To: Design
Subject: kick-off, high-torque bus servo joint

Schools and university labs building small robot arms keep asking for a joint stronger than hobby servos, at a price a course budget can stand. We will sell a high-torque serial bus servo from the catalogue, supplied with a moving bracket and a base bracket. Plan on 1,000 a year.

**Performance**
- 24 V supply, 40 W motor power.
- 11.8 N·m at stall for short moments, 3.9 N·m continuous.
- About 380 degrees per second without load.
- Carries 2 kg with its centre of mass 150 mm from the shaft, arm level.
- At least 90 degrees of swing each way from upright.
- Free play at the output no more than 1 degree.
- Reports its absolute angle at switch-on without homing, in steps of 0.1 degree or finer.
- With power off, a student can move the arm by hand.

**Fit**
- Upright, with both brackets and without cables: within 120 mm high, 95 mm along the shaft, 50 mm deep. Up to 850 g.
- The turning faces take our links: eight M3 screws on a 26 mm circle.
- The brackets bolt to arm parts and base plates with M3 screws at 45 degree spacing on a 22 mm circle, at least six of them, round a 15 mm opening. Base plates also offer four on a 40 mm circle.
- RS-485. Joints connect in a chain, one cable from each to the next, carrying power and data.

**Surroundings**
Dry rooms, 5 to 40 °C, ordinary dust. No washing down.

**Money and making**
Factory cost should stay below €160. We are a small precision machine shop. At this volume we cannot recover a tool that costs thousands and makes one part. One fitter builds each unit at a bench with a hand press.

## Design

**What the numbers ask for**

The payload needs 2 × 9.81 × 0.15 = 2.9 N·m, inside the 3.9 N·m continuous rating. Strength is set by stall. A link blocked 150 mm out pushes back with 11.8 / 0.15 = 79 N, and all 11.8 N·m runs through the last gear pair, the shaft, the moving bracket, the case and the base. With the arm upright, the same push makes 79 × 0.215 = 17 N·m at the base.

**Getting from 13,000 rpm to 64**

1. **Four spur stages.** A 28 × 28 mm brushless motor of 40 W runs at about 13,000 rpm on 24 V, so the ratio must be near 204.
   - A strain-wave reducer is compact but would take too much of the €160.
   - A worm is cheap, but at a useful ratio it locks when pushed, and students must be able to move the arm.
   - Three spur stages, say 7.9, 5.8 and 4.4 with pinions of 12 or 13 teeth, need wheels of 42 to 44 mm. With clearance and walls, that fills the 50 mm depth.
   - Four stages, 13:62, 17:61, 12:40 and 12:43, give 204.4. The last wheel is 35.5 mm across.

2. **Motor torque.** Stall needs 11.8 / 204.4 = 58 mN·m, or about 66 with gear losses. At 24 V and 13,000 rpm the motor gives about 17.6 mN·m per ampere, so the board must supply roughly 3.7 A of phase current. Continuous duty needs a third of that.

3. **Tooth size follows load.** Modules are 0.4, 0.4, 0.6 and 0.8. The last pair carries 11.8 / 0.0172 = 686 N over 5.5 mm. That is 686 / (5.5 × 0.8) = 156 MPa, times a form factor near 3: about 470 MPa in the pinion root. These gears are case-hardened 16MnCr5, ground. The fast gears are 42CrMo4, with hardened pinions. Pinions are shifted by +0.3 and wheels by −0.3, which keeps 12 teeth free of undercut at standard centre distances.

4. **Two pins for three compound gears.** The second and third stages both have 15.6 mm centres, so the first and third compound gears share one pin. The pins are hardened 100Cr6, 4.46 and 2.96 mm, pressed into the middle case. Their free ends enter the output cover and locate it.

**Where the motor goes**

5. **Beside the shaft.** With the motor in line, it would stand between the shaft's end and the angle sensor, and would need a hollow rotor. The height limit has room to spare, so the motor lies below the shaft and the circuit board sits across the shaft's rear end.

6. **Absolute angle from the shaft itself.** A magnet on the output shaft faces a 12-bit sensor on the board: 360 / 4096 = 0.088 degree. Its holder is brass, because steel round the magnet would short-circuit the field.

**A case that holds centres and sheds heat**

7. **Three milled aluminium pieces.** Die casting or moulding needs dies that 1,000 a year cannot repay. Steel would bring the case alone close to 800 g. So 6061-T6 flat bar is milled from both sides and anodised black. A 4.5 mm wall across the middle case carries the motor on one face and the gear pins on the other, and draws off the motor's heat. Covers 16 and 14 mm thick close the ends. Two blocks stand out from the output cover as stops for the fork, so that cover is cut from 25 mm bar.

8. **Shaft bearings.** A 6803 sits in front and a 6800 behind, 22 mm apart. At stall the gear pushes with 686 / cos 20° = 730 N, of which the front bearing takes 730 × 15.75 / 22 = 523 N. A wave washer behind the rear outer ring takes out end play.

**Carrying the arm on both sides**

9. **A fork on two discs.** A single output disc would leave the shaft to take every sideways load from the arm. A second disc on a 6800 bearing, on a boss of the idler cover, supports the other leg. Both discs are 7075-T6, 35 mm across, with eight M3 threads on the 26 mm circle.

10. **A square drive.** The output disc is pressed on four flats, 13 mm across. A spline would suit the torque, but the hob has no room to run out before the shoulder.

11. **Brackets from stainless 304.** The fork is 4 mm thick, the foot 2.5 mm. Laser cutting and two bends need no special tools and cost less than milled brackets. The fork has six M3 holes on the 22 mm circle. The foot has all eight, plus four on the 40 mm circle.

**Cables**

12. Two 4-way sockets side by side open through the top of the case. Power and data run through from one to the other. The cables go over one long edge of the top and down the broad side of the case, inside the fork's sweep.

**Making**
- Case pieces: milled in two set-ups, anodised.
- Gears: turned and hobbed with three hob sizes. The first two wheels stay unhardened; the rest are hardened and, except for the motor pinion, ground.
- Circuit board: two copper layers, parts placed by machine on both sides.
- Shaft, pins, discs, caps, magnet holder: turned. The shaft's flats are milled, the output disc's square is broached, and the disc holes are drilled in a jig and tapped.
- Bought: motor, bearings, magnet, wave washer, screws, locating pins, relay, plugs and sockets.

**Assembly**
1. Put the washer and rear bearing into the middle case.
2. Glue the pinion to the motor. Fit the motor from the rear and screw it from the gear side.
3. Press in the two gear pins. Add the first, second and third compound gears, with grease.
4. Insert the shaft with its gear and magnet.
5. Fit the output cover with its bearing; six screws.
6. Fit the board and solder the motor leads. Add the locating pins and idler cover; six screws.
7. Fit both discs and slide the fork down over them. The caps go on only now, since they stand in the fork's holes.
8. Drive the 16 fork screws, then fit the foot and plugs.

For service, the caps, the fork and the foot come off first; the foot's tabs overlap the lowest case screws. The board is then reached from the idler side without opening the gear room. The foot must also come off to reach the screws into a base plate.

**Check against the brief**
- *24 V, 40 W:* met by the motor.
- *Stall 11.8 N·m:* not shown yet; the fork's back has margin, but the last gear pair and the foot are open. The pair's flanks see about 190 × 2.5 × √(686 / (5.5 × 9.6) × 55 / 43) = 1,940 MPa, where case-hardened ones endure about 1,500. How many stalls the flanks and the notched roots last must be worked out, and the gears widened if it is too few. The idler disc turns freely, so the output leg takes nearly all the twist, which nears 11.8 N·m on a long arm. In 2.5 mm sheet that would give 3 × 11,800 / (36 × 2.5²) = 157 MPa in shear, where 304 yields at about 117, and the fork could stay bent. In the 4 mm sheet it is 3 × 11,800 / (36 × 4²) = 61 MPa. The thicker sheet costs about 70 g and some of the legs' flexing. The foot takes the 17 N·m at the base, half on each side. Screwed down on the inner circle only, it sees 3 × 8,500 / (36.2 × 2.5²) = 113 MPa across the outer holes, too near 117. Its bending between tabs and screws must be worked out too, and thicker sheet used if it yields.
- *3.9 N·m continuous:* to be tested for motor temperature.
- *2 kg at 150 mm:* to be tested with the continuous rating. It needs 2.9 of the 3.9 N·m, which leaves 1.0 for the arm's own weight.
- *Speed:* met, 13,000 / 204.4 = 63.6 rpm, 382 degrees per second.
- *Swing:* to be tested with an arm fitted. The limit set in the servo is 95 degrees each way. At the case's edge the cables leave at most 36 − 34.5 = 1.5 mm under the fork's back. Pan heads (2.4 mm) and low heads (about 2 mm) inside it would brush them, so its holes must be countersunk, which the model doesn't have yet. Pushed past 110 degrees, the fork would press on the cables, so the stops on the output cover catch its leg at 100, powered or not. There its back is still 10.8 mm from the broad side of the case, where the cables stand out 6.2 mm. At stall the leg presses on a stop with 11,800 / 20.7 = 570 N. That makes 570 × 7.25 × 6 / (8.5 × 9²) = 36 MPa at the stop's root, where 6061-T6 yields at about 275. A blow at full speed is to be tested. A link screwed to the output disc in the fork's place still swings 90 degrees if it is no wider than 40 mm.
- *Free play:* to be tested. Tooth thinning gives 0.21 degree over the four stages; pin clearance adds to it.
- *Absolute angle:* met in design, 0.088 degree steps; the board is drawn without its sensor. The relay's iron and coil sit right behind the sensor's place and could bend the magnet's field, so the angle is to be tested with the relay switched on. If it is disturbed, the relay must move towards the board's edge.
- *Moved by hand:* to be tested. Spur gears allow it, but motor drag is multiplied 204 times. There is no brake, so a loaded arm may sink when the power fails. A relay on the board closes the motor's windings through resistors when power is lost, to slow the fall. A bare short at full speed would draw more than the 3.7 A of stall and could overload the gears; 3.3 ohm in each of the three leads keeps it to 24 / 6.6 = 3.6 A. The 2 kg at 150 mm turn the motor with 2.9 / 204.4 = 14.2 mN·m, which is 0.81 A and 5.3 V, so the arm sinks at about 5.3 / 24 × 382 = 85 degrees per second. The windings' own resistance adds to that, and gear friction takes from it. The relay is drawn, the resistors are not, and the model can't be released without them. The sinking speed and the force needed by hand are to be tested.
- *Size:* met, 105.5 × 86.8 × 43 mm over the screw heads, within 120 × 95 × 50.
- *Mass:* to be weighed. The estimate is about 805 g: case 275, brackets 250, motor 85, gears, shaft and bearings 135, the rest 60. That leaves 45 g for larger plugs and a thicker foot.
- *Screw patterns:* met, with eight M3 on 26 mm in each disc, six and eight holes on 22 mm round 15 mm openings, and four on 40 mm in the foot.
- *Chain and RS-485:* missed at full power. RS-485 has its wires A and B, but its transceiver is still to be drawn on the board. Each cable has the same plug at both ends, since a plug of 2.5 mm pitch at the far end would not enter the next joint's 1.5 mm socket. But the plugs carry 3 A and one joint at 40 W draws 1.7 A, so two at full power overload the first plug. Plugs, sockets and wires must be of a size that carries 1.7 A, plus the losses of motor and board, for every joint in the chain, behind a fuse. The buyer must say how many joints that is; then it is to be checked that two such plugs fit between the top case screws and under the fork's back, which passes 15.5 mm above the sockets, and that thicker cables clear it at the case's edge. The model doesn't have the larger plugs, and they hold up its release.
- *Dry rooms, dust, 5 to 40 °C:* to be tested. There are no seals, and the socket opening faces up.
- *Cost:* not costed. Spur gears, bent brackets and the absence of dies serve it, but all parts and bench time must be priced against the €160 before release.
- *Tooling and bench work:* no part needs a die of its own. Tool prices are not costed, and the press fits on a hand press are to be tested. The output disc's press force runs through the rear bearing's balls, so it must first be worked out against what they bear.

One more open point: the fork's inside equals the 74 mm over the discs, so any bending error is taken up by flexing its legs. In 4 mm sheet they push back (4 / 2.5)³ = 4.1 times as hard as in 2.5 mm, so the fit over the discs and the side load on the bearings must be checked, and the fork's bending tolerance set from them.

design.py (build123d, millimetres) builds the pieces and their assembly, and ends with product, the parts list, where each made piece names the folder of its shop programs. Its other words: bodies: what moves as one, the first standing still; joins: how the copies of a body hold; joints: a tree, each at 0 in the pose drawn; flexible: thin and springy; couples: gears, screws, belts and cables; cables: drawn only; order: each copy with the way it comes from, and how far; show: about six seconds of the product at work; yearly: how many are made in a year; spec: the ratings, loads, sizes and flows of such a product; drives: what moves each axis; tools: tool points with their payload. Part 1 of 2:

FILE: design.py
from math import acos, atan2, cos, degrees, pi, radians, sin, sqrt, tan
from build123d import *


# All case pieces and gears are drawn along the output shaft. A place across it is (u, v), with the
# shaft at (0, 0) and v up; a height h runs from the middle of the case to the output side.

# ---- case
CASE_DEPTH = 43             # across the shaft
CASE_TOP = 21.5             # from the shaft to the top
CASE_BOTTOM = -56.5
CASE_EDGE = 1.5
SIDE_H = 31                 # half the case along the shaft: the faces that carry the screws
SEAM_OUT_H = 15             # seam of the output cover
SEAM_IDLE_H = 17            # seam of the idler cover, on the other side
WALL = 4                    # outside of the rooms; 1 is left under the counterbores
PLATE_W, PLATE_TOP, PLATE_BOTTOM, PLATE_RAISED, PLATE_R = 27.6, -18, -50, 1.6, 3
CASE_SCREWS = [(u, v) for u, v in ((12.6, 17.7), (17.7, -11.5), (17.7, -46.7)) for u in (u, -u)]
MOUNT_U, MOUNT_PITCH = 17.7, 35.5
MOUNT_HOLES = [(u, 17.7 - k * MOUNT_PITCH) for k in range(3) for u in (MOUNT_U, -MOUNT_U)]
MOUNT_DEPTH = 7.5
HEAD_SINK, HEAD_BORE, M3_FREE, M3_CORE = 3, 6, 3.4, 2.5
CORE_CUT = 9.5              # depth of the tapped holes for the case screws

# ---- gear train
PRESSURE_ANGLE = 20
SHIFT = 0.3                 # pinions plus, wheels minus: the distances stay standard
BACKLASH = 0.02             # off each gear of a pair
MODULE_1, MOTOR_TEETH, FIRST_TEETH = 0.4, 13, 62
MODULE_2, FIRST_PINION, SECOND_TEETH = 0.4, 17, 61
MODULE_3, SECOND_PINION, THIRD_TEETH = 0.6, 12, 40
MODULE_4, THIRD_PINION, OUTPUT_TEETH = 0.8, 12, 43
RATIO = (FIRST_TEETH * SECOND_TEETH * THIRD_TEETH * OUTPUT_TEETH
         / (MOTOR_TEETH * FIRST_PINION * SECOND_PINION * THIRD_PINION))
PIN_A_U, PIN_B_U, MOTOR_U = 5.5, -5.5, 2


def centre_distance(module, teeth, wheel_teeth):
    return module * (teeth + wheel_teeth) / 2


def below(start, u, distance):
    """The place at u that lies this far from start, below it."""
    return (u, start[1] - sqrt(distance ** 2 - (u - start[0]) ** 2))


PIN_A = below((0, 0), PIN_A_U, centre_distance(MODULE_4, THIRD_PINION, OUTPUT_TEETH))
PIN_B = below(PIN_A, PIN_B_U, centre_distance(MODULE_3, SECOND_PINION, THIRD_TEETH))
MOTOR_AT = below(PIN_A, MOTOR_U, centre_distance(MODULE_1, MOTOR_TEETH, FIRST_TEETH))

PIN_A_D, PIN_B_D, PIN_A_L, PIN_B_L = 4.5, 3, 24, 16     # holes of the gears and the cases; lengths
RUN = 0.04                  # a pin is so much thinner than the holes that turn or slide on it
WALL_H = 8.2                # face of the inner wall, towards the gears
PIN_SEAT = 3.1              # depth of the pins' seats in the inner wall
PIN_PRESSED, PIN_EDGE = 2.8, 0.3           # the thicker end of a pin
PIN_FOOT_H = WALL_H - 3     # lower ends of the pins
FIRST_H, FIRST_W = 8.4, 2.4          # wheels: where they start, and how wide
SECOND_H, SECOND_W = 11.3, 2.4     # 0.5 between the wheels, more than the gears can slide on their pins
THIRD_H, THIRD_W = 14.2, 4
OUTPUT_H, OUTPUT_W = 18.7, 5.5
FIRST_END, SECOND_END, THIRD_END = 14, 18.6, 24.9      # upper ends of the compound gears
FIRST_FOOT, SECOND_FOOT, THIRD_FOOT = 8.3, 8.3, 14.1    # lower ends
FIRST_SEAT, SECOND_SEAT, THIRD_SEAT, OUTPUT_SEAT = 5.8, 5.8, 7.8, 16
SECOND_COLLAR, SECOND_COLLAR_L = 4.6, 2.9  # below its seat the second pinion is thinner: the first wheel's teeth pass here
PRESS, THIN_PRESS = 0.03, 0.02             # a pressed shaft is so much thicker than its hole; less on the thin-walled pinions
RING_PRESS = 0.01           # a bearing's seat is so much tighter than its ring
RING_SLIP = 0.01            # the rear bearing's outer ring slides in its seat
PINION_MOTOR_H = 8.3

# ---- motor
MOTOR_D, MOTOR_L, MOTOR_FACE_H = 28, 28, 3.7
MOTOR_RPM = 13000           # without load at 24 V
MOTOR_SHAFT, MOTOR_SHAFT_END_H, GLUE = 2.3, 10.8, 0.03
PILOT_D, PILOT_L = 8, 2
SUNK_HEAD = 6.8
MOTOR_SCREWS = 19           # circle of the two screws

REAR_BEARING = (10, 19, 5)           # 6800
FRONT_BEARING = (17, 26, 5)          # 6803
FRONT_BEARING_H = 25.2
COLLAR_D = 19.8
WAIST_D = 12.5
PRELOAD_T = 0.6             # wave washer behind the outer ring of the rear bearing, as fitted
PRELOAD_OUT, PRELOAD_IN = 18.6, 15.2
TAIL_D, TAIL_END_H = 8, -6
SQUARE, SQUARE_PRESS = 13, 0.03     # the disc is pressed on four flats: for a spline the hob lacks room to run out
DISC_H, DISC_T, DISC_D = 33, 4, 35
SHAFT_END_H = 36.9
MAGNET_D, MAGNET_L, MAGNET_SINK = 6, 2.5, 2
HOLDER_END_H, HOLDER_PIN_D, HOLDER_PIN_L = -12.7, 4, 5       # brass: steel round the magnet would short-circuit its field

# ---- discs, caps
DISC_CIRCLE, DISC_HOLES = 26, 8
CAP_D, CAP_T, CAP_CIRCLE, M2_FREE, M2_CORE = 16.8, 4, 12.5, 2.2, 1.6
IDLE_CAP_D, IDLE_CAP_T, IDLE_LAND_D, IDLE_LAND_T = 15, 1.4, 12.6, 0.4      # the land bears on the inner ring
IDLE_NECK_D, IDLE_NECK_H, IDLE_BOSS_H = 12.8, 32, 36.9
EDGE = 0.5

# ---- board
BOARD_T = 1.6
BOARD_SINK = 1.7            # the board lies in the middle case
BOARD_W, BOARD_LOW, BOARD_HIGH = 29.6, -17, 13.8
BOARD_TONGUE_W, BOARD_TONGUE_TOP = 15, 20.5
BOARD_PLAY, BOARD_CUT = 0.2, 5.5
RELAY, RELAY_AT = (10, 6, 5.7), (0, 5)                  # slows the arm's fall when power is lost
BOARD_SCREWS = [(u, v) for v in (-14.2, 11.2) for u in (12.6, -12.6)]
BOARD_RELIEF, RELIEF_TOP, RELIEF_LOW = 1, 8.2, -11.7    # the board touches the case at its screws only
PARTS_W, PARTS_LOW, PARTS_FLOOR_H = 20.8, -17.5, 1      # room above the motor
SOCKET_W, SOCKET_T, SOCKET_L = 7.5, 4.4, 6.5            # side entry, 4 ways of 1.5 mm
SOCKET_MOUTH, SOCKET_PINS = 20.5, 15.5
PLUG_W, PLUG_T, PLUG_OUT = 7.4, 4, 6
TONGUE_W, TONGUE_L, TONGUE_T, ARM_T, ARM_GAP = 6, 4.5, 2.4, 0.7, 0.5    # the tongue's lower side is a springy arm
CATCH_W, CATCH_Y, CATCH_H = 3, 3.3, 0.35                # ramped both ways
KEY_W, KEY_H, KEY_U, MOUTH_PLAY = 1.2, 0.4, 1.5, 0.1    # the plug's key, on one side only
WAY, WIRE_D, NECK_D, SLEEVE_D = 1.5, 1.2, 4, 6           # shrunk neck, braided sleeve

# ---- brackets
SHEET, FORK_SHEET = 2.5, 4  # foot and fork; the inside of a bend has the same radius
AXIS_Z = 65.5               # the shaft above the table
FORK_W, FORK_IN, FORK_TOP = 36, 37, 40                # width, half the inside, back above the shaft
FOOT_W, TAB_TOP, TAB_R, NOTCH_W, NOTCH_FLOOR, NOTCH_R = 43, 17, 3, 28.2, 9, 1.5
HUB_HOLE, BACK_HOLE, RING_CIRCLE = 17, 15, 22
OUTER_CIRCLE = 40


def ring(diameter, count, start=0):
    """Places on a circle."""
    return [(diameter / 2 * cos(radians(start + k * 360 / count)),
             diameter / 2 * sin(radians(start + k * 360 / count))) for k in range(count)]


def circles(places, diameter, height=0):
    """Equal circles in a plane at this height, to extrude."""
    with BuildSketch(Plane.XY.offset(height)) as sketch:
        with Locations(*places):
            Circle(diameter / 2)
    return sketch.sketch


def plate(width, top, bottom, radius, height=0):
    """A rounded rectangle about v, to extrude."""
    with BuildSketch(Plane.XY.offset(height)) as sketch:
        with Locations((0, (top + bottom) / 2)):
            RectangleRounded(width, top - bottom, radius)
    return sketch.sketch


# ------------------------------------------------------------------ gears
def tip_radius(module, teeth, shift):
    return module * (teeth / 2 + 1 + shift)


def tooth_outline(module, teeth, shift):
    """Involute spur teeth; one tooth stands on +x."""
    alpha = radians(PRESSURE_ANGLE)
    pitch_r, base_r = module * teeth / 2, module * teeth / 2 * cos(alpha)
    tip_r, root_r = tip_radius(module, teeth, shift), module * (teeth / 2 - 1.25 + shift)
    thick = (module * (pi / 2 + 2 * shift * tan(alpha)) - BACKLASH) / (2 * pitch_r) + tan(alpha) - alpha
    low_r = max(base_r, root_r)

    def flank(r):
        a = acos(min(1, base_r / r))
        return thick - tan(a) + a

    def at(r, angle):
        return (r * cos(angle), r * sin(angle))

    radii = [low_r + (tip_r - low_r) * k / 3 for k in range(4)]
    step, half = 2 * pi / teeth, flank(low_r)
    tooth = [Spline([at(r, -flank(r)) for r in radii]),
             ThreePointArc(at(tip_r, -flank(tip_r)), at(tip_r, 0), at(tip_r, flank(tip_r))),
             Spline([at(r, flank(r)) for r in reversed(radii)]),
             ThreePointArc(at(root_r, half), at(root_r, step / 2), at(root_r, step - half))]
    if root_r < base_r:
        tooth += [Line(at(root_r, s * half), at(base_r, s * half)) for s in (1, -1)]
    with BuildSketch() as outline:
        with BuildLine():
            add([edge.rotate(Axis.Z, 360 / teeth * k) for k in range(teeth) for edge in tooth])
        make_face()
        if root_r < base_r:
            fillet([v for v in outline.vertices() if v.center().length < root_r + 0.01 * module], 0.2 * module)
    return outline.sketch


def wheel(module, teeth, width, bore):
    with BuildPart() as part:
        extrude(tooth_outline(module, teeth, -SHIFT), width)
        with Locations((0, 0, width)):
            Hole(bore / 2)
    return part.part


def pinion(module, teeth, seat, foot, start, end, bore, collar=None):
    """Teeth from start to end; below them the seat for the wheel, from foot on, or from a thinner
    collar (diameter, length) on. Its foot is at z = 0."""
    with BuildPart() as part:
        extrude(Pos(0, 0, start - foot) * tooth_outline(module, teeth, SHIFT), end - start)
        if start > foot:
            Cylinder(seat / 2, start - foot, align=(Align.CENTER, Align.CENTER, Align.MIN))
        if collar:
            extrude(circles([(0, 0)], seat) - circles([(0, 0)], collar[0]), collar[1], mode=Mode.SUBTRACT)
        with Locations((0, 0, end - foot)):
            Hole(bore / 2)
    return part.part


def make_first_wheel():
    return wheel(MODULE_1, FIRST_TEETH, FIRST_W, FIRST_SEAT)


def make_first_pinion():
    return pinion(MODULE_2, FIRST_PINION, FIRST_SEAT + THIN_PRESS, FIRST_FOOT, FIRST_H + FIRST_W, FIRST_END, PIN_A_D)


def make_second_wheel():
    return wheel(MODULE_2, SECOND_TEETH, SECOND_W, SECOND_SEAT)


def make_second_pinion():
    return pinion(MODULE_3, SECOND_PINION, SECOND_SEAT + THIN_PRESS, SECOND_FOOT, SECOND_H + SECOND_W, SECOND_END, PIN_B_D,
                  (SECOND_COLLAR, SECOND_COLLAR_L))


def make_third_wheel():
    return wheel(MODULE_3, THIRD_TEETH, THIRD_W, THIRD_SEAT)


def make_third_pinion():
    return pinion(MODULE_4, THIRD_PINION, THIRD_SEAT + PRESS, THIRD_FOOT, THIRD_H + THIRD_W, THIRD_END, PIN_A_D)


def make_output_gear():
    return wheel(MODULE_4, OUTPUT_TEETH, OUTPUT_W, OUTPUT_SEAT)


def gear_pin(d, length):
    """Its pressed end on z = 0."""
    with BuildPart() as part:
        Cylinder((d - RUN) / 2, length, align=(Align.CENTER, Align.CENTER, Align.MIN))
        extrude(circles([(0, 0)], d + PRESS), PIN_PRESSED)
        chamfer([part.edges().group_by(Axis.Z)[0], part.edges().group_by(Axis.Z)[-1]], PIN_EDGE)
    return part.part


def make_long_pin():
    return gear_pin(PIN_A_D, PIN_A_L)


def make_short_pin():
    return gear_pin(PIN_B_D, PIN_B_L)


def make_motor_pinion():
    return pinion(MODULE_1, MOTOR_TEETH, 0, PINION_MOTOR_H, PINION_MOTOR_H, MOTOR_SHAFT_END_H, MOTOR_SHAFT + GLUE)


def mesh(at_1, angle_1, teeth_1, at_2, teeth_2):
    """The angle at which gear 2 meets gear 1, tooth in gap."""
    line = degrees(atan2(at_2[1] - at_1[1], at_2[0] - at_1[0]))
    past = (line - angle_1) * teeth_1 / 360
    return line + 180 - 360 / teeth_2 * (0.5 - past)


# ------------------------------------------------------------------ case
# The hollow inside: wide between the screws, narrow beside them
ROOM_WIDE, ROOM_NARROW, ROOM_R = 19, 14.9, 3.5
ROOM_TOP, ROOM_BOTTOM = 14, -54
ROOM_SIDE = (-9.2, -19.9, -44.5)    # beside the middle screws from, to; beside the lowest ones from


def room(top=ROOM_TOP, height=0):
    step = ROOM_WIDE - ROOM_NARROW
    beside, past, lowest = ROOM_SIDE
    side = [(ROOM_WIDE, past - step), (ROOM_WIDE, lowest + step), (ROOM_NARROW, lowest), (ROOM_NARROW, ROOM_BOTTOM)]
    if top > past:
        side = [(ROOM_NARROW, past)] + side
    if top > beside:
        side = [(ROOM_WIDE, beside + step), (ROOM_NARROW, beside)] + side
    side = [(side[0][0], top)] + (side if top > past else side[1:])
    with BuildSketch(Plane.XY.offset(height)) as sketch:
        with BuildLine():
            Polyline(*side, *[(-u, v) for u, v in reversed(side)], close=True)
        make_face()
        fillet(sketch.vertices(), ROOM_R)
    return sketch.sketch


COVER_T = SIDE_H - SEAM_OUT_H
GEAR_ROOM_D, WHEEL_ROOM_D = 36.6, 25.8                  # round the output gear and the third wheel
WHEEL_ROOM_TOP, GEAR_ROOM_TOP = 3.7, 10
PIN_BOSS_D, DEEP_ROOM_TOP = 7.5, -37
LOW_ROOM_TOP, MOTOR_ROOM_TOP = -14, -20.5
LIP_D = 22.5                                            # holds the bearing in
PIN_ROOM = 0.8                                          # behind the pins' ends
# stops: two blocks that the fork's leg meets flat at this angle
STOP_ANGLE, STOP_H, STOP_IN, STOP_LOW = 100, 39.5, 13, -31
STOP = [(STOP_IN, STOP_LOW), (CASE_DEPTH / 2, STOP_LOW),
        *[(u, (u * cos(radians(STOP_ANGLE)) - FORK_W / 2) / sin(radians(STOP_ANGLE))) for u in (CASE_DEPTH / 2, STOP_IN)]]


def make_output_cover():
    """Seam at z = 0, outside up."""
    with BuildPart() as part:
        extrude(plate(CASE_DEPTH, CASE_TOP, CASE_BOTTOM, CASE_EDGE), COVER_T)
        extrude(plate(PLATE_W, PLATE_TOP, PLATE_BOTTOM, PLATE_R), COVER_T + PLATE_RAISED)
        with BuildSketch():
            for side in (1, -1):
                Polygon(*[(side * u, v) for u, v in STOP][::side], align=None)
        extrude(amount=STOP_H - SEAM_OUT_H)
        # gear room in steps, with a boss for the short pin
        extrude(room(), WHEEL_ROOM_TOP, mode=Mode.SUBTRACT)
        extrude(circles([PIN_A], WHEEL_ROOM_D), WHEEL_ROOM_TOP, mode=Mode.SUBTRACT)
        extrude(room() - circles([PIN_B], PIN_BOSS_D), GEAR_ROOM_TOP, mode=Mode.SUBTRACT)
        extrude(circles([(0, 0)], GEAR_ROOM_D), GEAR_ROOM_TOP, mode=Mode.SUBTRACT)
        extrude(plate(2 * ROOM_NARROW, DEEP_ROOM_TOP, ROOM_BOTTOM, ROOM_R), COVER_T - WALL, mode=Mode.SUBTRACT)
        # bearing seat, and the lip that holds the bearing in
        extrude(circles([(0, 0)], FRONT_BEARING[1] - RING_PRESS), FRONT_BEARING_H + FRONT_BEARING[2] - SEAM_OUT_H, mode=Mode.SUBTRACT)
        extrude(circles([(0, 0)], LIP_D), COVER_T, mode=Mode.SUBTRACT)
        # seats of the gear pins
        for at, d, length in ((PIN_A, PIN_A_D, PIN_A_L), (PIN_B, PIN_B_D, PIN_B_L)):
            extrude(circles([at], d), PIN_FOOT_H + length + PIN_ROOM - SEAM_OUT_H, mode=Mode.SUBTRACT)
        with Locations(*[(u, v, COVER_T) for u, v in CASE_SCREWS]):
            CounterBoreHole(M3_FREE / 2, HEAD_BORE / 2, HEAD_SINK)
        with Locations(*[(u, v, COVER_T) for u, v in MOUNT_HOLES]):
            Hole(3 / 2, MOUNT_DEPTH)
    return part.part


CASE_LENGTH = SEAM_OUT_H + SEAM_IDLE_H
WALL_Z = WALL_H - SEAM_OUT_H                            # floor of the gear room in the middle case
REAR_LIP_D = 15
REAR_CORE_CUT = 7
LOCATORS, LOCATOR_D, LOCATOR_L, LOCATOR_SEAT = [(18.2, 3), (-18.2, 3)], 2.5, 6, 3
LOCATOR_PLAY, LOCATOR_ROOM = 0.03, 0.5                 # in the idler cover
SOCKET_SLOT_W, SLOT_LOW, SOCKET_PLAY = 15.3, 9.5, 0.2


def make_middle_case():
    """Seam of the output cover at z = 0, output side up."""
    rear = -CASE_LENGTH
    with BuildPart() as part:
        extrude(plate(CASE_DEPTH, CASE_TOP, CASE_BOTTOM, CASE_EDGE), rear)
        # gear room, seats of the rear bearing and of the pins
        extrude(room(), WALL_Z, mode=Mode.SUBTRACT)
        extrude(circles([PIN_A], WHEEL_ROOM_D), WALL_Z, mode=Mode.SUBTRACT)
        extrude(circles([(0, 0)], REAR_BEARING[1] + RING_SLIP), WALL_Z - REAR_BEARING[2] - PRELOAD_T, mode=Mode.SUBTRACT)
        extrude(circles([(0, 0)], REAR_LIP_D), rear, mode=Mode.SUBTRACT)
        for at, d in ((PIN_A, PIN_A_D), (PIN_B, PIN_B_D)):
            extrude(circles([at], d), WALL_Z - PIN_SEAT, mode=Mode.SUBTRACT)
        # motor: room from the rear, pilot and two countersunk screws
        extrude(room(MOTOR_ROOM_TOP, rear), MOTOR_FACE_H + SEAM_IDLE_H, mode=Mode.SUBTRACT)
        extrude(circles([MOTOR_AT], PILOT_D), rear, mode=Mode.SUBTRACT)
        with Locations(*[(MOTOR_AT[0], MOTOR_AT[1] + s * MOTOR_SCREWS / 2, WALL_Z) for s in (1, -1)]):
            CounterSinkHole(M3_FREE / 2, SUNK_HEAD / 2, counter_sink_angle=90)
        # room for the board's parts, seat of the board, mouth of the sockets
        extrude(plate(PARTS_W, ROOM_TOP, PARTS_LOW, ROOM_R, rear), SEAM_IDLE_H + PARTS_FLOOR_H, mode=Mode.SUBTRACT)
        extrude(plate(BOARD_W + 2 * BOARD_PLAY, BOARD_HIGH + BOARD_PLAY, BOARD_LOW - BOARD_PLAY, 2, rear), BOARD_SINK, mode=Mode.SUBTRACT)
        extrude(plate(BOARD_W + 2 * BOARD_PLAY, RELIEF_TOP, RELIEF_LOW, 2, rear), BOARD_SINK + BOARD_RELIEF, mode=Mode.SUBTRACT)
        with BuildSketch(Plane.XY.offset(rear)):
            with Locations((0, (SLOT_LOW + CASE_TOP) / 2)):
                Rectangle(SOCKET_SLOT_W, CASE_TOP - SLOT_LOW)
        extrude(amount=BOARD_SINK + SOCKET_T + SOCKET_PLAY, mode=Mode.SUBTRACT)
        # screws and locating pins
        extrude(circles(CASE_SCREWS, 3), -CORE_CUT, mode=Mode.SUBTRACT)
        extrude(circles(CASE_SCREWS, 3, rear), REAR_CORE_CUT, mode=Mode.SUBTRACT)
        extrude(circles(BOARD_SCREWS, 2, rear), BOARD_SINK + BOARD_CUT, mode=Mode.SUBTRACT)
        extrude(circles(LOCATORS, LOCATOR_D - PRESS, rear), LOCATOR_SEAT, mode=Mode.SUBTRACT)
    return part.part


IDLE_T = SIDE_H - SEAM_IDLE_H
IDLE_ROOM_W = 29.8          # beside the locating pins
TAILS_W, TAILS_TOP, TAILS_T = 16, 19, 3                # over the solder of the sockets


def make_idler_cover():
    """Seam at z = 0, outside up; u is mirrored on this side."""
    with BuildPart() as part:
        extrude(plate(CASE_DEPTH, CASE_TOP, CASE_BOTTOM, CASE_EDGE), IDLE_T)
        extrude(plate(PLATE_W, PLATE_TOP, PLATE_BOTTOM, PLATE_R), IDLE_T + PLATE_RAISED)
        # boss of the idler disc
        extrude(circles([(0, 0)], IDLE_NECK_D), IDLE_NECK_H - SEAM_IDLE_H)
        extrude(circles([(0, 0)], REAR_BEARING[0]), IDLE_BOSS_H - SEAM_IDLE_H)
        # room for the motor's end and the board's parts
        extrude(room(LOW_ROOM_TOP), IDLE_T - WALL, mode=Mode.SUBTRACT)
        extrude(plate(IDLE_ROOM_W, ROOM_TOP, PARTS_LOW, ROOM_R), IDLE_T - WALL, mode=Mode.SUBTRACT)
        extrude(plate(TAILS_W, TAILS_TOP, 0, ROOM_R), TAILS_T, mode=Mode.SUBTRACT)
        with Locations(*[(u, v, IDLE_T) for u, v in CASE_SCREWS]):
            CounterBoreHole(M3_FREE / 2, HEAD_BORE / 2, HEAD_SINK)
        with Locations(*[(u, v, IDLE_T) for u, v in MOUNT_HOLES]):
            Hole(3 / 2, MOUNT_DEPTH)
        with Locations((0, 0, IDLE_BOSS_H - SEAM_IDLE_H)):
            Hole(3 / 2)
        extrude(circles([(-u, v) for u, v in LOCATORS], LOCATOR_D + LOCATOR_PLAY), LOCATOR_L - LOCATOR_SEAT + LOCATOR_ROOM, mode=Mode.SUBTRACT)
    return part.part


# ------------------------------------------------------------------ shaft, discs, caps
def make_output_shaft():
    """z = 0 at the shoulder under the disc."""
    steps = [(TAIL_D, TAIL_END_H), (REAR_BEARING[0], WALL_H - REAR_BEARING[2]), (WAIST_D, WALL_H),
             (OUTPUT_SEAT + PRESS, OUTPUT_H), (COLLAR_D, OUTPUT_H + OUTPUT_W),
             (FRONT_BEARING[0], FRONT_BEARING_H), (None, SHAFT_END_H)]
    with BuildPart() as part:
        for (d, start), (_, end) in zip(steps, steps[1:]):
            with Locations((0, 0, start - DISC_H)):
                Cylinder(d / 2, end - start, align=(Align.CENTER, Align.CENTER, Align.MIN))
        # four flats for the disc
        with BuildSketch():
            Circle(FRONT_BEARING[0] / 2)
            Rectangle(SQUARE + SQUARE_PRESS, SQUARE + SQUARE_PRESS, mode=Mode.SUBTRACT)
        extrude(amount=SHAFT_END_H - DISC_H, mode=Mode.SUBTRACT)
        with Locations((0, 0, SHAFT_END_H - DISC_H)):
            Hole(3 / 2, 8)
        with Locations(*[(u, v, SHAFT_END_H - DISC_H) for u, v in ring(CAP_CIRCLE, 4, 45)]):
            Hole(2 / 2, 5.5)
        extrude(circles([(0, 0)], HOLDER_PIN_D, TAIL_END_H - DISC_H), HOLDER_PIN_L + 0.5, mode=Mode.SUBTRACT)
    return part.part


def make_magnet_holder():
    """z = 0 at the shaft's end, its pin up."""
    length = TAIL_END_H - HOLDER_END_H
    with BuildPart() as part:
        Cylinder(TAIL_D / 2, length, align=(Align.CENTER, Align.CENTER, Align.MAX))
        Cylinder((HOLDER_PIN_D + THIN_PRESS) / 2, HOLDER_PIN_L, align=(Align.CENTER, Align.CENTER, Align.MIN))
        chamfer(part.edges().group_by(Axis.Z)[-1], 0.3)
        extrude(circles([(0, 0)], MAGNET_D + 0.1, -length), MAGNET_SINK, mode=Mode.SUBTRACT)
    return part.part


def make_output_disc():
    with BuildPart() as part:
        Cylinder(DISC_D / 2, DISC_T, align=(Align.CENTER, Align.CENTER, Align.MIN))
        fillet(part.edges().filter_by(GeomType.CIRCLE), EDGE)
        with BuildSketch():
            Rectangle(SQUARE, SQUARE)
        extrude(amount=DISC_T, mode=Mode.SUBTRACT)
        with Locations(*[(u, v, DISC_T) for u, v in ring(DISC_CIRCLE, DISC_HOLES)]):
            Hole(3 / 2)
    return part.part


def make_idler_disc():
    with BuildPart() as part:
        Cylinder(DISC_D / 2, DISC_T, align=(Align.CENTER, Align.CENTER, Align.MIN))
        fillet(part.edges().filter_by(GeomType.CIRCLE), EDGE)
        with Locations((0, 0, DISC_T)):
            Hole((REAR_BEARING[1] - RING_PRESS) / 2)
        with Locations(*[(u, v, DISC_T) for u, v in ring(DISC_CIRCLE, DISC_HOLES)]):
            Hole(3 / 2)
    return part.part


def make_centring_cap():
    with BuildPart() as part:
        Cylinder(CAP_D / 2, CAP_T, align=(Align.CENTER, Align.CENTER, Align.MIN))
        chamfer(part.edges().group_by(Axis.Z)[-1], EDGE)
        with Locations((0, 0, CAP_T)):
            Hole(M3_FREE / 2)
        with Locations(*[(u, v, CAP_T) for u, v in ring(CAP_CIRCLE, 4)]):
            Hole(M2_FREE / 2)
    return part.part


def make_idler_cap():
    with BuildPart() as part:
        extrude(circles([(0, 0)], IDLE_LAND_D), IDLE_CAP_T)
        extrude(circles([(0, 0)], IDLE_CAP_D, IDLE_LAND_T), IDLE_CAP_T - IDLE_LAND_T)
        with Locations((0, 0, IDLE_CAP_T)):
            Hole(M3_FREE / 2)
    return part.part


# ------------------------------------------------------------------ brackets
FORK_BACK_HOLES = [(u, v) for u, v in ring(RING_CIRCLE, 8) if abs(v) < RING_CIRCLE / 2 - 1]


def bent_u(inside, width, height, sheet=SHEET):
    """A strip bent to a U, its back on z = 0, its legs up."""
    outer = inside + sheet
    with BuildPart() as part:
        with BuildSketch(Plane.XZ):
            with Locations((0, height / 2)):
                Rectangle(2 * outer, height)
            with Locations((0, (height + sheet) / 2)):
                Rectangle(2 * inside, height - sheet, mode=Mode.SUBTRACT)
        extrude(amount=width / 2, both=True)
        for x, r in ((outer, 2 * sheet), (inside, sheet)):
            z = 0 if x == outer else sheet
            fillet([e for e in part.edges().filter_by(Axis.Y)
                    if abs(abs(e.center().X) - x) < 0.01 and abs(e.center().Z - z) < 0.01], r)
    return part.part


def make_fork():
    """The outside of the back on z = 0, the legs up."""
    leg = FORK_TOP + FORK_W / 2
    with BuildPart() as part:
        add(bent_u(FORK_IN, FORK_W, leg, FORK_SHEET))
        # round ends about the discs
        with BuildSketch(Plane.YZ):
            with Locations((0, FORK_TOP + FORK_W / 4)):
                Rectangle(FORK_W, FORK_W / 2)
            with Locations((0, FORK_TOP)):
                Circle(FORK_W / 2, mode=Mode.SUBTRACT)
        extrude(amount=FORK_IN + FORK_SHEET, both=True, mode=Mode.SUBTRACT)
        with BuildSketch(Plane.YZ):
            with Locations((0, FORK_TOP)):
                Circle(HUB_HOLE / 2)
            with Locations(*[(u, FORK_TOP + v) for u, v in ring(DISC_CIRCLE, DISC_HOLES)]):
                Circle(M3_FREE / 2)
        extrude(amount=FORK_IN + FORK_SHEET, both=True, mode=Mode.SUBTRACT)
        with BuildSketch():
            Circle(BACK_HOLE / 2)
            with Locations(*FORK_BACK_HOLES):
                Circle(M3_FREE / 2)
        extrude(amount=FORK_SHEET, mode=Mode.SUBTRACT)
    return part.part


def make_foot():
    """Stands on z = 0."""
    with BuildPart() as part:
        add(bent_u(SIDE_H, FOOT_W, TAB_TOP))
        fillet([e for e in part.edges().filter_by(Axis.X) if e.center().Z > TAB_TOP - 0.01], TAB_R)
        with BuildSketch(Plane.YZ):
            with Locations((0, TAB_TOP)):
                RectangleRounded(NOTCH_W, 2 * (TAB_TOP - NOTCH_FLOOR), NOTCH_R)
        extrude(amount=SIDE_H + SHEET, both=True, mode=Mode.SUBTRACT)
        with BuildSketch(Plane.YZ):
            with Locations(*[(u, AXIS_Z + v) for u, v in MOUNT_HOLES[-2:]]):
                Circle(M3_FREE / 2)
        extrude(amount=SIDE_H + SHEET, both=True, mode=Mode.SUBTRACT)
        with BuildSketch():
            Circle(BACK_HOLE / 2)
            with Locations(*ring(RING_CIRCLE, 8), *ring(OUTER_CIRCLE, 4, 45)):
                Circle(M3_FREE / 2)
        extrude(amount=SHEET, mode=Mode.SUBTRACT)
    return part.part


# ------------------------------------------------------------------ board and bought parts
def make_board():
    """Bare board; z = 0 on the side of the sockets, its parts' side up."""
    with BuildPart() as part:
        with BuildSketch():
            with Locations((0, (BOARD_HIGH + BOARD_LOW) / 2)):
                RectangleRounded(BOARD_W, BOARD_HIGH - BOARD_LOW, 1.5)
            with Locations((0, (BOARD_HIGH + BOARD_TONGUE_TOP) / 2 - 1)):
                Rectangle(BOARD_TONGUE_W, BOARD_TONGUE_TOP - BOARD_HIGH + 2)
        extrude(amount=BOARD_T)
        with Locations(*[(u, v, BOARD_T) for u, v in BOARD_SCREWS]):
            Hole(M2_FREE / 2)
    return part.part


def make_socket():
    """Mouth at y = 0, the side on the board at z = 0."""
    floor = (SOCKET_T - TONGUE_T) / 2 - MOUTH_PLAY
    with BuildPart() as part:
        Box(SOCKET_W, SOCKET_L, SOCKET_T, align=(Align.CENTER, Align.MAX, Align.MIN))
        with Locations((0, 0, SOCKET_T / 2)):
            Box(TONGUE_W + 2 * MOUTH_PLAY, 2 * (TONGUE_L + MOUTH_PLAY), TONGUE_T + 2 * MOUTH_PLAY, mode=Mode.SUBTRACT)
        with Locations((KEY_U, 0, SOCKET_T / 2)):
            Box(KEY_W + 2 * MOUTH_PLAY, 2 * (TONGUE_L + MOUTH_PLAY), TONGUE_T / 2 + KEY_H + MOUTH_PLAY,
                align=(Align.CENTER, Align.CENTER, Align.MIN), mode=Mode.SUBTRACT)
        with Locations((0, -CATCH_Y - 0.1, floor)):
            Box(CATCH_W + 0.4, 1.2, CATCH_H, align=(Align.CENTER, Align.CENTER, Align.MAX), mode=Mode.SUBTRACT)
    return part.part


def make_plug():
    """Its shoulder on the socket's mouth."""
    with BuildPart() as part:
        Box(PLUG_W, PLUG_OUT, PLUG_T, align=(Align.CENTER, Align.MIN, Align.CENTER))
        Box(TONGUE_W, TONGUE_L, TONGUE_T, align=(Align.CENTER, Align.MAX, Align.CENTER))
        with Locations((KEY_U, 0, TONGUE_T / 2)):
            Box(KEY_W, TONGUE_L, 2 * KEY_H, align=(Align.CENTER, Align.MAX, Align.CENTER))
        # the arm, and its catch: 30 degrees going in, 45 coming out
        with Locations((0, 0, ARM_T - TONGUE_T / 2)):
            Box(TONGUE_W, TONGUE_L, ARM_GAP, align=(Align.CENTER, Align.MAX, Align.MIN), mode=Mode.SUBTRACT)
        with BuildSketch(Plane.YZ):
            with Locations((-CATCH_Y, -TONGUE_T / 2)):
                Polygon((CATCH_H, 0), (0, -CATCH_H), (-CATCH_H / tan(radians(30)), 0), align=None)
        extrude(amount=CATCH_W / 2, both=True)
    return part.part


def make_relay():
    """On z = 0."""
    with BuildPart() as part:
        Box(*RELAY, align=(Align.CENTER, Align.CENTER, Align.MIN))
    return part.part


def make_motor():
    """Face on z = 0, shaft up."""
    with BuildPart() as part:
        Cylinder(MOTOR_D / 2, MOTOR_L, align=(Align.CENTER, Align.CENTER, Align.MAX))
        Cylinder(PILOT_D / 2 - 0.02, PILOT_L, align=(Align.CENTER, Align.CENTER, Align.MIN))
        with Locations((0, 0, PILOT_L)):
            Hole(MOTOR_SHAFT / 2 + 0.2, PILOT_L + 4)
        with Locations((0, MOTOR_SCREWS / 2, 0), (0, -MOTOR_SCREWS / 2, 0)):
            Hole(3 / 2, 5)
    return part.part


def make_rotor():
    """Shaft of the motor; z = 0 on the motor's face."""
    with BuildPart() as part:
        with Locations((0, 0, -4)):
            Cylinder(MOTOR_SHAFT / 2, 4 + MOTOR_SHAFT_END_H - MOTOR_FACE_H, align=(Align.CENTER, Align.CENTER, Align.MIN))
    return part.part


def make_rings(bore, outside, width):
    """Inner and outer ring of a ball bearing, on z = 0."""
    land = bore + 0.32 * (outside - bore)
    rings = []
    for inner, outer in ((bore, land), (land + 0.5, outside)):
        with BuildPart() as part:
            Cylinder(outer / 2, width, align=(Align.CENTER, Align.CENTER, Align.MIN))
            Hole(inner / 2)
        rings.append(part.part)
    return rings


def make_preload_washer():
    with BuildPart() as part:
        extrude(circles([(0, 0)], PRELOAD_OUT) - circles([(0, 0)], PRELOAD_IN), PRELOAD_T)
    return part.part


def make_pin(d, length):
    with BuildPart() as part:
        Cylinder(d / 2, length, align=(Align.CENTER, Align.CENTER, Align.MIN))
        chamfer(part.edges().filter_by(GeomType.CIRCLE), 0.3)
    return part.part


def make_pan_screw(d, length, head_d, head_h):
    """Head on z = 0, shank down."""
    with BuildPart() as part:
        Cylinder(head_d / 2, head_h, align=(Align.CENTER, Align.CENTER, Align.MIN))
        fillet(part.edges().group_by(Axis.Z)[-1], head_h / 2)
        with BuildSketch(Plane.XY.offset(head_h)):
            Rectangle(head_d / 2, head_d / 8)
            Rectangle(head_d / 8, head_d / 2)
        extrude(amount=-head_h / 2, mode=Mode.SUBTRACT)
        Cylinder(d / 2, length, align=(Align.CENTER, Align.CENTER, Align.MAX))
    return part.part


def make_socket_screw(d, length):
    with BuildPart() as part:
        Cylinder(5.5 / 3 * d / 2, d, align=(Align.CENTER, Align.CENTER, Align.MIN))
        chamfer(part.edges().group_by(Axis.Z)[-1], d / 12)
        with BuildSketch(Plane.XY.offset(d)):
            RegularPolygon(2.5 / 3 * d / 2, 6, major_radius=False)
        extrude(amount=-d / 2, mode=Mode.SUBTRACT)
        Cylinder(d / 2, length, align=(Align.CENTER, Align.CENTER, Align.MAX))
    return part.part


def make_sunk_screw(d, length, head_d, head_h):
    with BuildPart() as part:
        Cylinder(d / 2, length, align=(Align.CENTER, Align.CENTER, Align.MAX))
        with Locations((0, 0, -head_h)):
            Cone(d / 2, head_d / 2, head_h, align=(Align.CENTER, Align.CENTER, Align.MIN))
    return part.part


# ------------------------------------------------------------------ assembly
def out(place=(0, 0), height=0, turn=0):
    """A place on the output side: z points out of the case, y up."""
    plane = Plane((-height, -place[0], AXIS_Z + place[1]), x_dir=(0, -1, 0), z_dir=(-1, 0, 0))
    return plane.location * Location((0, 0, 0), (0, 0, turn))


def idle(place=(0, 0), height=0, turn=0):
    """The same on the idler side."""
    plane = Plane((height, place[0], AXIS_Z + place[1]), x_dir=(0, 1, 0), z_dir=(1, 0, 0))
    return plane.location * Location((0, 0, 0), (0, 0, turn))

THIRD_TURN = mesh((0, 0), 0, OUTPUT_TEETH, PIN_A, THIRD_PINION)
SECOND_TURN = mesh(PIN_A, 0, THIRD_TEETH, PIN_B, SECOND_PINION)
FIRST_TURN = mesh(PIN_B, 0, SECOND_TEETH, PIN_A, FIRST_PINION)
MOTOR_TURN = mesh(PIN_A, 0, FIRST_TEETH, MOTOR_AT, MOTOR_TEETH)
CASE_HEAD_H = SIDE_H - HEAD_SINK
DISC_FACE_H = DISC_H + DISC_T
FORK_FACE_H = FORK_IN + FORK_SHEET
FORK_SCREWS = ring(DISC_CIRCLE, DISC_HOLES)
BOARD_X = SEAM_IDLE_H - BOARD_SINK
SOCKETS = (SOCKET_W / 2, -SOCKET_W / 2)
PLUG_X = BOARD_X - SOCKET_T / 2
MOTOR_SUNK = [(MOTOR_AT[0], MOTOR_AT[1] + s * MOTOR_SCREWS / 2) for s in (1, -1)]
END_PLUGS = [(190, 44), (196, 30)]                      # where the cables' far ends lie

if __name__ == "__main__":
    case_screw_out, case_screw_idle = make_socket_screw(3, 20), make_socket_screw(3, 16)
    pan_m3x8, pan_m3x10 = (make_pan_screw(3, length, 5.6, 2.4) for length in (8, 10))
    pan_m2x4, pan_m2x8 = make_pan_screw(2, 4, 4, 1.6), make_pan_screw(2, 8, 4, 1.6)
    front_inner, front_outer = make_rings(*FRONT_BEARING)
    rear_inner, rear_outer = make_rings(*REAR_BEARING)
    socket, plug = make_socket(), make_plug()
    assembly = Compound(children=[
        out((0, 0), SEAM_OUT_H) * make_middle_case(),  # Middle case-1
        out((0, 0), SEAM_OUT_H) * make_output_cover(),  # Output cover-1
        idle((0, 0), SEAM_IDLE_H) * make_idler_cover(),  # Idler cover-1
        *[out(at, CASE_HEAD_H) * case_screw_out for at in CASE_SCREWS],  # Output cover screw
        *[idle(at, CASE_HEAD_H) * case_screw_idle for at in CASE_SCREWS],  # Idler cover screw
        *[out(at, -SEAM_IDLE_H - LOCATOR_L + LOCATOR_SEAT) * make_pin(LOCATOR_D, LOCATOR_L) for at in LOCATORS],  # Locating pin
        out(MOTOR_AT, MOTOR_FACE_H) * make_motor(),  # Motor-1
        out(MOTOR_AT, MOTOR_FACE_H) * make_rotor(),  # Motor shaft-1
        *[out(at, WALL_H) * make_sunk_screw(3, 8, 6.7, 1.86) for at in MOTOR_SUNK],  # Motor screw
        out(MOTOR_AT, PINION_MOTOR_H, MOTOR_TURN) * make_motor_pinion(),  # Motor pinion-1
        out(PIN_A, PIN_FOOT_H) * make_long_pin(),  # Long gear pin-1
        out(PIN_B, PIN_FOOT_H) * make_short_pin(),  # Short gear pin-1
        out(PIN_A, FIRST_H) * make_first_wheel(),  # First wheel-1
        out(PIN_A, FIRST_FOOT, FIRST_TURN) * make_first_pinion(),  # First pinion-1
        out(PIN_B, SECOND_H) * make_second_wheel(),  # Second wheel-1
        out(PIN_B, SECOND_FOOT, SECOND_TURN) * make_second_pinion(),  # Second pinion-1
        out(PIN_A, THIRD_H) * make_third_wheel(),  # Third wheel-1
        out(PIN_A, THIRD_FOOT, THIRD_TURN) * make_third_pinion(),  # Third pinion-1
        out((0, 0), OUTPUT_H) * make_output_gear(),  # Output gear-1
        out((0, 0), DISC_H, 45) * make_output_shaft(),  # Output shaft-1
        out((0, 0), TAIL_END_H) * make_magnet_holder(),  # Magnet holder-1
        out((0, 0), HOLDER_END_H + MAGNET_SINK - MAGNET_L) * make_pin(MAGNET_D, MAGNET_L),  # Encoder magnet-1
        out((0, 0), FRONT_BEARING_H) * front_inner,  # Front bearing inner ring-1
        out((0, 0), FRONT_BEARING_H) * front_outer,  # Front bearing outer ring-1
        out((0, 0), WALL_H - REAR_BEARING[2] - PRELOAD_T) * make_preload_washer(),  # Preload washer-1
        out((0, 0), WALL_H - REAR_BEARING[2]) * rear_inner,  # Rear bearing inner ring-1
        out((0, 0), WALL_H - REAR_BEARING[2]) * rear_outer,  # Rear bearing outer ring-1
        idle((0, 0), BOARD_X) * make_board(),  # Control board-1
        idle(RELAY_AT, BOARD_X + BOARD_T) * make_relay(),  # Brake relay-1
        *[idle(at, BOARD_X + BOARD_T) * pan_m2x4 for at in BOARD_SCREWS],  # Board screw
        *[out((u, SOCKET_MOUTH), -BOARD_X) * socket for u in SOCKETS],  # Bus socket
        *[out((u, SOCKET_MOUTH), -PLUG_X) * plug for u in SOCKETS],  # Bus plug
        *[Plane((x + PLUG_OUT, y, PLUG_T / 2), x_dir=(0, -1, 0), z_dir=(0, 0, -1)).location * plug for x, y in END_PLUGS],  # End plug
        out((0, 0), DISC_H, 45) * make_output_disc(),  # Output disc-1
        idle((0, 0), DISC_H) * make_idler_disc(),  # Idler disc-1
        idle((0, 0), IDLE_NECK_H) * rear_inner,  # Idler bearing inner ring-1
        idle((0, 0), IDLE_NECK_H) * rear_outer,  # Idler bearing outer ring-1
        Location((0, 0, AXIS_Z + FORK_TOP), (180, 0, 0)) * make_fork(),  # Fork-1
        out((0, 0), DISC_FACE_H) * make_centring_cap(),  # Centring cap-1
        *[out(at, DISC_FACE_H + CAP_T) * pan_m2x8 for at in ring(CAP_CIRCLE, 4)],  # Cap screw
        out((0, 0), DISC_FACE_H + CAP_T) * pan_m3x10,  # Centre screw-1
        idle((0, 0), DISC_FACE_H) * make_idler_cap(),  # Idler cap-1
        idle((0, 0), DISC_FACE_H + IDLE_CAP_T) * pan_m3x8,  # Idler screw-1
        *[side(at, FORK_FACE_H) * pan_m3x8 for side in (out, idle) for at in FORK_SCREWS],  # Fork screw
        Location((0, 0, 0)) * make_foot(),  # Foot-1
        *[side(at, SIDE_H + SHEET) * pan_m3x8 for side in (out, idle) for at in MOUNT_HOLES[-2:]],  # Foot screw
    ])

MOTOR_NAME = "brushless motor 24 V 40 W 28 x 28, Hall sensors"
FAST_GEARS, SLOW_GEARS = "alloy steel 42CrMo4", "case-hardening steel 16MnCr5"
BLACK = {"material": "aluminium 6061-T6", "finish": "#24262b anodise"}
X_AXIS = [-1, 0, 0]


def axis_at(place):
    return [0, -place[0], AXIS_Z + place[1]]


def gear_joint(name, place):
    return {"name": name, "type": "hinge", "on": "servo", "moves": name, "at": axis_at(place), "axis": X_AXIS}


def numbered(name, count):
    return [f"{name}-{k + 1}" for k in range(count)]


WIRES = ("black rubber", "red rubber", "#e0a020 plastic", "#5a3020 plastic")    # ground, 24 V, A, B
PHASES = [(-8.5 + 2.4 * k, -15) for k in range(3)]        # pads of the motor's leads on the board
HALLS = [(-0.4 + 1.7 * k, -15) for k in range(5)]        # pads of its Hall sensors


def bus_cable(number):
    """Four wires from a plug, close over the edge and down the back of the case, where the fork passes, and
    along the table to the far plug: first in a shrunk neck, then in a sleeve."""
    y, (end_x, end_y) = SOCKETS[number], END_PLUGS[number]
    x, rise, top = 0.5 + 6.5 * number, 6.5 * number, AXIS_Z + SOCKET_MOUTH + PLUG_OUT
    edge = CASE_DEPTH / 2 + NECK_D / 2
    back = CASE_DEPTH / 2 + SLEEVE_D / 2 + 0.2

    def neck(du, dv):
        return [[x + du, 9 + dv, AXIS_Z + 30 + dv], [x + du, 17 + dv, AXIS_Z + 26.5 + dv], [x + du, edge - 0.5 + dv, AXIS_Z + CASE_TOP + 1.5 + dv],
                [x + du, edge + 0.2 + dv, AXIS_Z + 12], [x + 1 + du, edge + 0.2 + dv, AXIS_Z - 10], [x + 5 + du, edge + 0.3 + dv, AXIS_Z - 29]]

    def sleeve(du, dv):
        return [[x + 12 + du, back + dv, 23 + rise], [x + 20, back + du, 20 + rise + dv], [50, back + 1 + du, 19 + rise + dv], [85, 30 + du, 24 + rise + dv],
                [145, 34 + du - 8 * number, 10 + 3 * number + dv], [end_x - 8, end_y + du, SLEEVE_D / 2 + dv / 2]]

    wires = []
    for k, finish in enumerate(WIRES):
        along, du, dv = (k - 1.5) * WAY, (k // 2 - 0.5) * WIRE_D, (k % 2 - 0.5) * WIRE_D
        path = [[PLUG_X, -y + along, top], [PLUG_X - 4, 4 + along / 2 - y / 2, top + 5]] + neck(du, dv) + sleeve(du, dv)
        path.append([end_x, end_y + along, PLUG_T / 2])
        wires.append({"d": WIRE_D, "finish": finish, "through": thread(path, [0, 0, 1], [1, 0, 0])})
    covers = ((NECK_D, "black plastic", neck(0, 0) + sleeve(0, 0)[:1], [0, 1, -0.3], [1, 0, -0.4]), (SLEEVE_D, "black rubber", sleeve(0, 0), [1, 0, -0.4], [1, 0, -0.1]))
    return wires + [{"d": d, "finish": finish, "through": thread(path, first, last)} for d, finish, path, first, last in covers]


def thread(path, first, last):
    """A cable's points with its direction at each."""
    ways = [first] + [[b - a for a, b in zip(p, q)] for p, q in zip(path, path[2:])] + [last]
    return [["servo", p, w] for p, w in zip(path, ways)]


def motor_lead(pad, k, finish, d):
    back, face = -MOTOR_FACE_H + MOTOR_L, BOARD_X + BOARD_T
    start = [back, -MOTOR_AT[0] + k * 1.8 - 6, AXIS_Z + MOTOR_AT[1] + 9]
    return {"d": d, "finish": finish, "through": thread([start, [face, pad[0], AXIS_Z + pad[1]]], [1, 0, 0.5], [-1, 0, 0])}


product = {
    "name": "Bus servo with fork and foot",
    "yearly": 1000,
    "pieces": {
        "Middle case": {"folder": "middle_case", **BLACK},
        "Output cover": {"folder": "output_cover", **BLACK},
        "Idler cover": {"folder": "idler_cover", **BLACK},
        "Output cover screw": {"bought": "ISO4762 M3x20", "finish": "zinc steel"},
        "Idler cover screw": {"bought": "ISO4762 M3x16", "finish": "zinc steel"},
        "Locating pin": {"bought": "ISO2338 2.5x6"},
        "Motor": {"bought": MOTOR_NAME, "material": "steel", "finish": "steel", "grams": 85,
                  "threads": [{"male": False, "d": 3, "pitch": 0.5, "from": [0, s * MOTOR_SCREWS / 2, 0],
                               "to": [0, s * MOTOR_SCREWS / 2, -5]} for s in (1, -1)]},
        "Motor shaft": {"bought": MOTOR_NAME, "material": "steel", "finish": "steel"},
        "Motor screw": {"bought": "ISO10642 M3x8"},
        "Motor pinion": {"folder": "motor_pinion", "material": FAST_GEARS},
        "Long gear pin": {"folder": "long_pin", "material": "bearing steel 100Cr6"},
        "Short gear pin": {"folder": "short_pin", "material": "bearing steel 100Cr6"},
        "First wheel": {"folder": "first_wheel", "material": FAST_GEARS},
        "First pinion": {"folder": "first_pinion", "material": FAST_GEARS},
        "Second wheel": {"folder": "second_wheel", "material": FAST_GEARS},
        "Second pinion": {"folder": "second_pinion", "material": SLOW_GEARS},
        "Third wheel": {"folder": "third_wheel", "material": SLOW_GEARS},
        "Third pinion": {"folder": "third_pinion", "material": SLOW_GEARS},
        "Output gear": {"folder": "output_gear", "material": SLOW_GEARS},
        "Output shaft": {"folder": "output_shaft", "material": "alloy steel 42CrMo4"},
        "Magnet holder": {"folder": "magnet_holder", "material": "brass C360"},
        "Encoder magnet": {"bought": "encoder magnet NdFeB 6 x 2.5, magnetised across", "material": "steel", "finish": "nickel", "grams": 0.5},
        "Preload washer": {"bought": "wave washer for a 19 mm bearing, spring steel 0.3, free height 1.2", "material": "spring steel",
                           "finish": "steel", "flexible": True},
        "Front bearing inner ring": {"bought": "BEARING 6803"},
        "Front bearing outer ring": {"bought": "BEARING 6803"},
        "Rear bearing inner ring": {"bought": "BEARING 6800"},
        "Rear bearing outer ring": {"bought": "BEARING 6800"},
        "Control board": {"folder": "control_board", "material": "FR4", "finish": "green plastic"},
        "Board screw": {"bought": "ISO7045 M2x4"},
        "Brake relay": {"bought": "signal relay 24 V, two changeover contacts, 5 A, 10 x 6 x 5.7", "material": "PA6", "finish": "black plastic", "grams": 0.8},
        "Bus socket": {"bought": "Molex Pico-SPOX header 1.5 mm, 4 ways, 3 A", "material": "PA6", "finish": "white plastic", "grams": 0.2},
        "Bus plug": {"bought": "Molex Pico-SPOX housing 1.5 mm, 4 ways, 3 A", "material": "PA6", "finish": "black plastic", "grams": 0.3},
        "End plug": {"bought": "Molex Pico-SPOX housing 1.5 mm, 4 ways, 3 A", "material": "PA6", "finish": "black plastic", "grams": 0.3},
        "Output disc": {"folder": "output_disc", "material": "aluminium 7075-T6"},
        "Idler disc": {"folder": "idler_disc", "material": "aluminium 7075-T6"},
        "Idler bearing inner ring": {"bought": "BEARING 6800"},
        "Idler bearing outer ring": {"bought": "BEARING 6800"},
        "Fork": {"folder": "fork", "material": "stainless steel 304"},
        "Centring cap": {"folder": "centring_cap", "material": "aluminium 7075-T6"},
        "Cap screw": {"bought": "ISO7045 M2x8"},
        "Centre screw": {"bought": "ISO7045 M3x10"},
        "Idler cap": {"folder": "idler_cap", "material": "aluminium 7075-T6"},
        "Idler screw": {"bought": "ISO7045 M3x8"},
        "Fork screw": {"bought": "ISO7045 M3x8"},
        "Foot": {"folder": "foot", "material": "stainless steel 304"},
        "Foot screw": {"bought": "ISO7045 M3x8"},
    },
    "bodies": {
        "servo": ["Middle case-1"],
        "rotor": ["Motor shaft-1", "Motor pinion-1"],
        "first gear": ["First wheel-1", "First pinion-1"],
        "second gear": ["Second wheel-1", "Second pinion-1"],
        "third gear": ["Third wheel-1", "Third pinion-1"],
        "fork": ["Output gear-1", "Output shaft-1", "Magnet holder-1", "Encoder magnet-1", "Front bearing inner ring-1",
                 "Rear bearing inner ring-1", "Output disc-1", "Idler disc-1", "Idler bearing outer ring-1", "Fork-1",
                 "Centring cap-1", *numbered("Cap screw", 4), "Centre screw-1", *numbered("Fork screw", 16)],
    },
    "joins": [
        ["Motor pinion-1", "Motor shaft-1", "glue"],
        ["First wheel-1", "First pinion-1", "press"],
        ["Second wheel-1", "Second pinion-1", "press"],
        ["Third wheel-1", "Third pinion-1", "press"],
        ["Output gear-1", "Output shaft-1", "press"],
        ["Magnet holder-1", "Output shaft-1", "press"],
        ["Encoder magnet-1", "Magnet holder-1", "glue"],
        ["Output disc-1", "Output shaft-1", "press"],
        ["Long gear pin-1", "Middle case-1", "press"],
        ["Short gear pin-1", "Middle case-1", "press"],
        ["Locating pin-1", "Middle case-1", "press"],
        ["Locating pin-2", "Middle case-1", "press"],
        ["Front bearing inner ring-1", "Output shaft-1", "press"],
        ["Front bearing outer ring-1", "Output cover-1", "press"],
        ["Rear bearing inner ring-1", "Output shaft-1", "press"],
        ["Idler bearing outer ring-1", "Idler disc-1", "press"],
        ["Bus socket-1", "Control board-1", "solder"],
        ["Bus socket-2", "Control board-1", "solder"],
        ["Brake relay-1", "Control board-1", "solder"],
        ["Bus plug-1", "Bus socket-1", "snap"],
        ["Bus plug-2", "Bus socket-2", "snap"],
    ],
    "joints": [
        {"name": "output", "type": "hinge", "on": "servo", "moves": "fork", "at": axis_at((0, 0)), "axis": X_AXIS,
         "range": [-95, 95]},        # set in the servo; the stops catch the fork at STOP_ANGLE
        gear_joint("third gear", PIN_A),
        gear_joint("second gear", PIN_B),
        gear_joint("first gear", PIN_A),
        gear_joint("rotor", MOTOR_AT),
    ],
    "couples": [
        {"follows": "third gear", "drive": "output", "ratio": -OUTPUT_TEETH / THIRD_PINION,
         "between": ["Third pinion-1", "Output gear-1"]},
        {"follows": "second gear", "drive": "third gear", "ratio": -THIRD_TEETH / SECOND_PINION,
         "between": ["Second pinion-1", "Third wheel-1"]},
        {"follows": "first gear", "drive": "second gear", "ratio": -SECOND_TEETH / FIRST_PINION,
         "between": ["First pinion-1", "Second wheel-1"]},
        {"follows": "rotor", "drive": "first gear", "ratio": -FIRST_TEETH / MOTOR_TEETH,
         "between": ["Motor pinion-1", "First wheel-1"]},
    ],
    "cables": [*bus_cable(0), *bus_cable(1),
               *[motor_lead(pad, k, WIRES[k + 1], 1.2) for k, pad in enumerate(PHASES)],
               *[motor_lead(pad, k + 3, "black rubber", 0.7) for k, pad in enumerate(HALLS)]],
    "drives": [{"joint": "output", "by": ["Motor-1", "Motor shaft-1"], "rated": 3.9, "peak": 11.8, "speed": round(MOTOR_RPM * 6 / RATIO)}],
    "spec": {"volts": 24, "watts": 40, "mates": [["Output disc-1", "PCD 26"], ["Idler disc-1", "PCD 26"]],
             "loads": [{"joint": "output", "newton_metres": 11.8}]},
    "tools": [{"on": "Fork-1", "at": [0, 0, AXIS_Z + FORK_TOP], "payload_kg": 2}],
    # the gears run in grease; the screws of the motor, the discs and the caps take thread locker
    "order": [
        {"put": ["Middle case-1"]},
        {"put": ["Preload washer-1"], "from": [-1, 0, 0], "travel": 30},
        {"put": ["Rear bearing inner ring-1", "Rear bearing outer ring-1"], "from": [-1, 0, 0], "travel": 30},
        {"group": "motor", "steps": [
            {"put": ["Motor-1", "Motor shaft-1"]},
            {"put": ["Motor pinion-1"], "from": [-1, 0, 0], "travel": 15}]},
        {"put": ["@motor"], "from": [1, 0, 0], "travel": 45},
        {"put": numbered("Motor screw", 2), "from": [-1, 0, 0], "travel": 30},
        {"put": ["Long gear pin-1", "Short gear pin-1"], "from": [-1, 0, 0], "travel": 40},
        {"group": "first", "steps": [
            {"put": ["First pinion-1"]},
            {"put": ["First wheel-1"], "from": [1, 0, 0], "travel": 12}]},
        {"put": ["@first"], "from": [-1, 0, 0], "travel": 40},
        {"group": "second", "steps": [
            {"put": ["Second pinion-1"]},
            {"put": ["Second wheel-1"], "from": [1, 0, 0], "travel": 15}]},
        {"put": ["@second"], "from": [-1, 0, 0], "travel": 40},
        {"group": "third", "steps": [
            {"put": ["Third pinion-1"]},
            {"put": ["Third wheel-1"], "from": [1, 0, 0], "travel": 15}]},
        {"put": ["@third"], "from": [-1, 0, 0], "travel": 40},
        {"group": "shaft", "steps": [
            {"put": ["Output shaft-1"]},
            {"put": ["Output gear-1"], "from": [1, 0, 0], "travel": 45},
            {"put": ["Magnet holder-1"], "from": [1, 0, 0], "travel": 15},
            {"put": ["Encoder magnet-1"], "from": [1, 0, 0], "travel": 10}]},
        {"put": ["@shaft"], "from": [-1, 0, 0], "travel": 60},
        {"group": "cover", "steps": [
            {"put": ["Output cover-1"]},
            {"put": ["Front bearing inner ring-1", "Front bearing outer ring-1"], "from": [1, 0, 0], "travel": 30}]},
        {"put": ["@cover"], "from": [-1, 0, 0], "travel": 40},
        {"put": numbered("Output cover screw", 6), "from": [-1, 0, 0], "travel": 40},
        {"group": "board", "steps": [
            {"put": ["Control board-1"]},
            *[{"put": [name], "from": [-1, 0, 0], "travel": 15} for name in numbered("Bus socket", 2)],
            {"put": ["Brake relay-1"], "from": [1, 0, 0], "travel": 15}]},
        {"put": ["@board"], "from": [1, 0, 0], "travel": 30},
        {"put": numbered("Board screw", 4), "from": [1, 0, 0], "travel": 20},      # then the motor's leads are soldered on
        {"put": numbered("Locating pin", 2), "from": [1, 0, 0], "travel": 20},
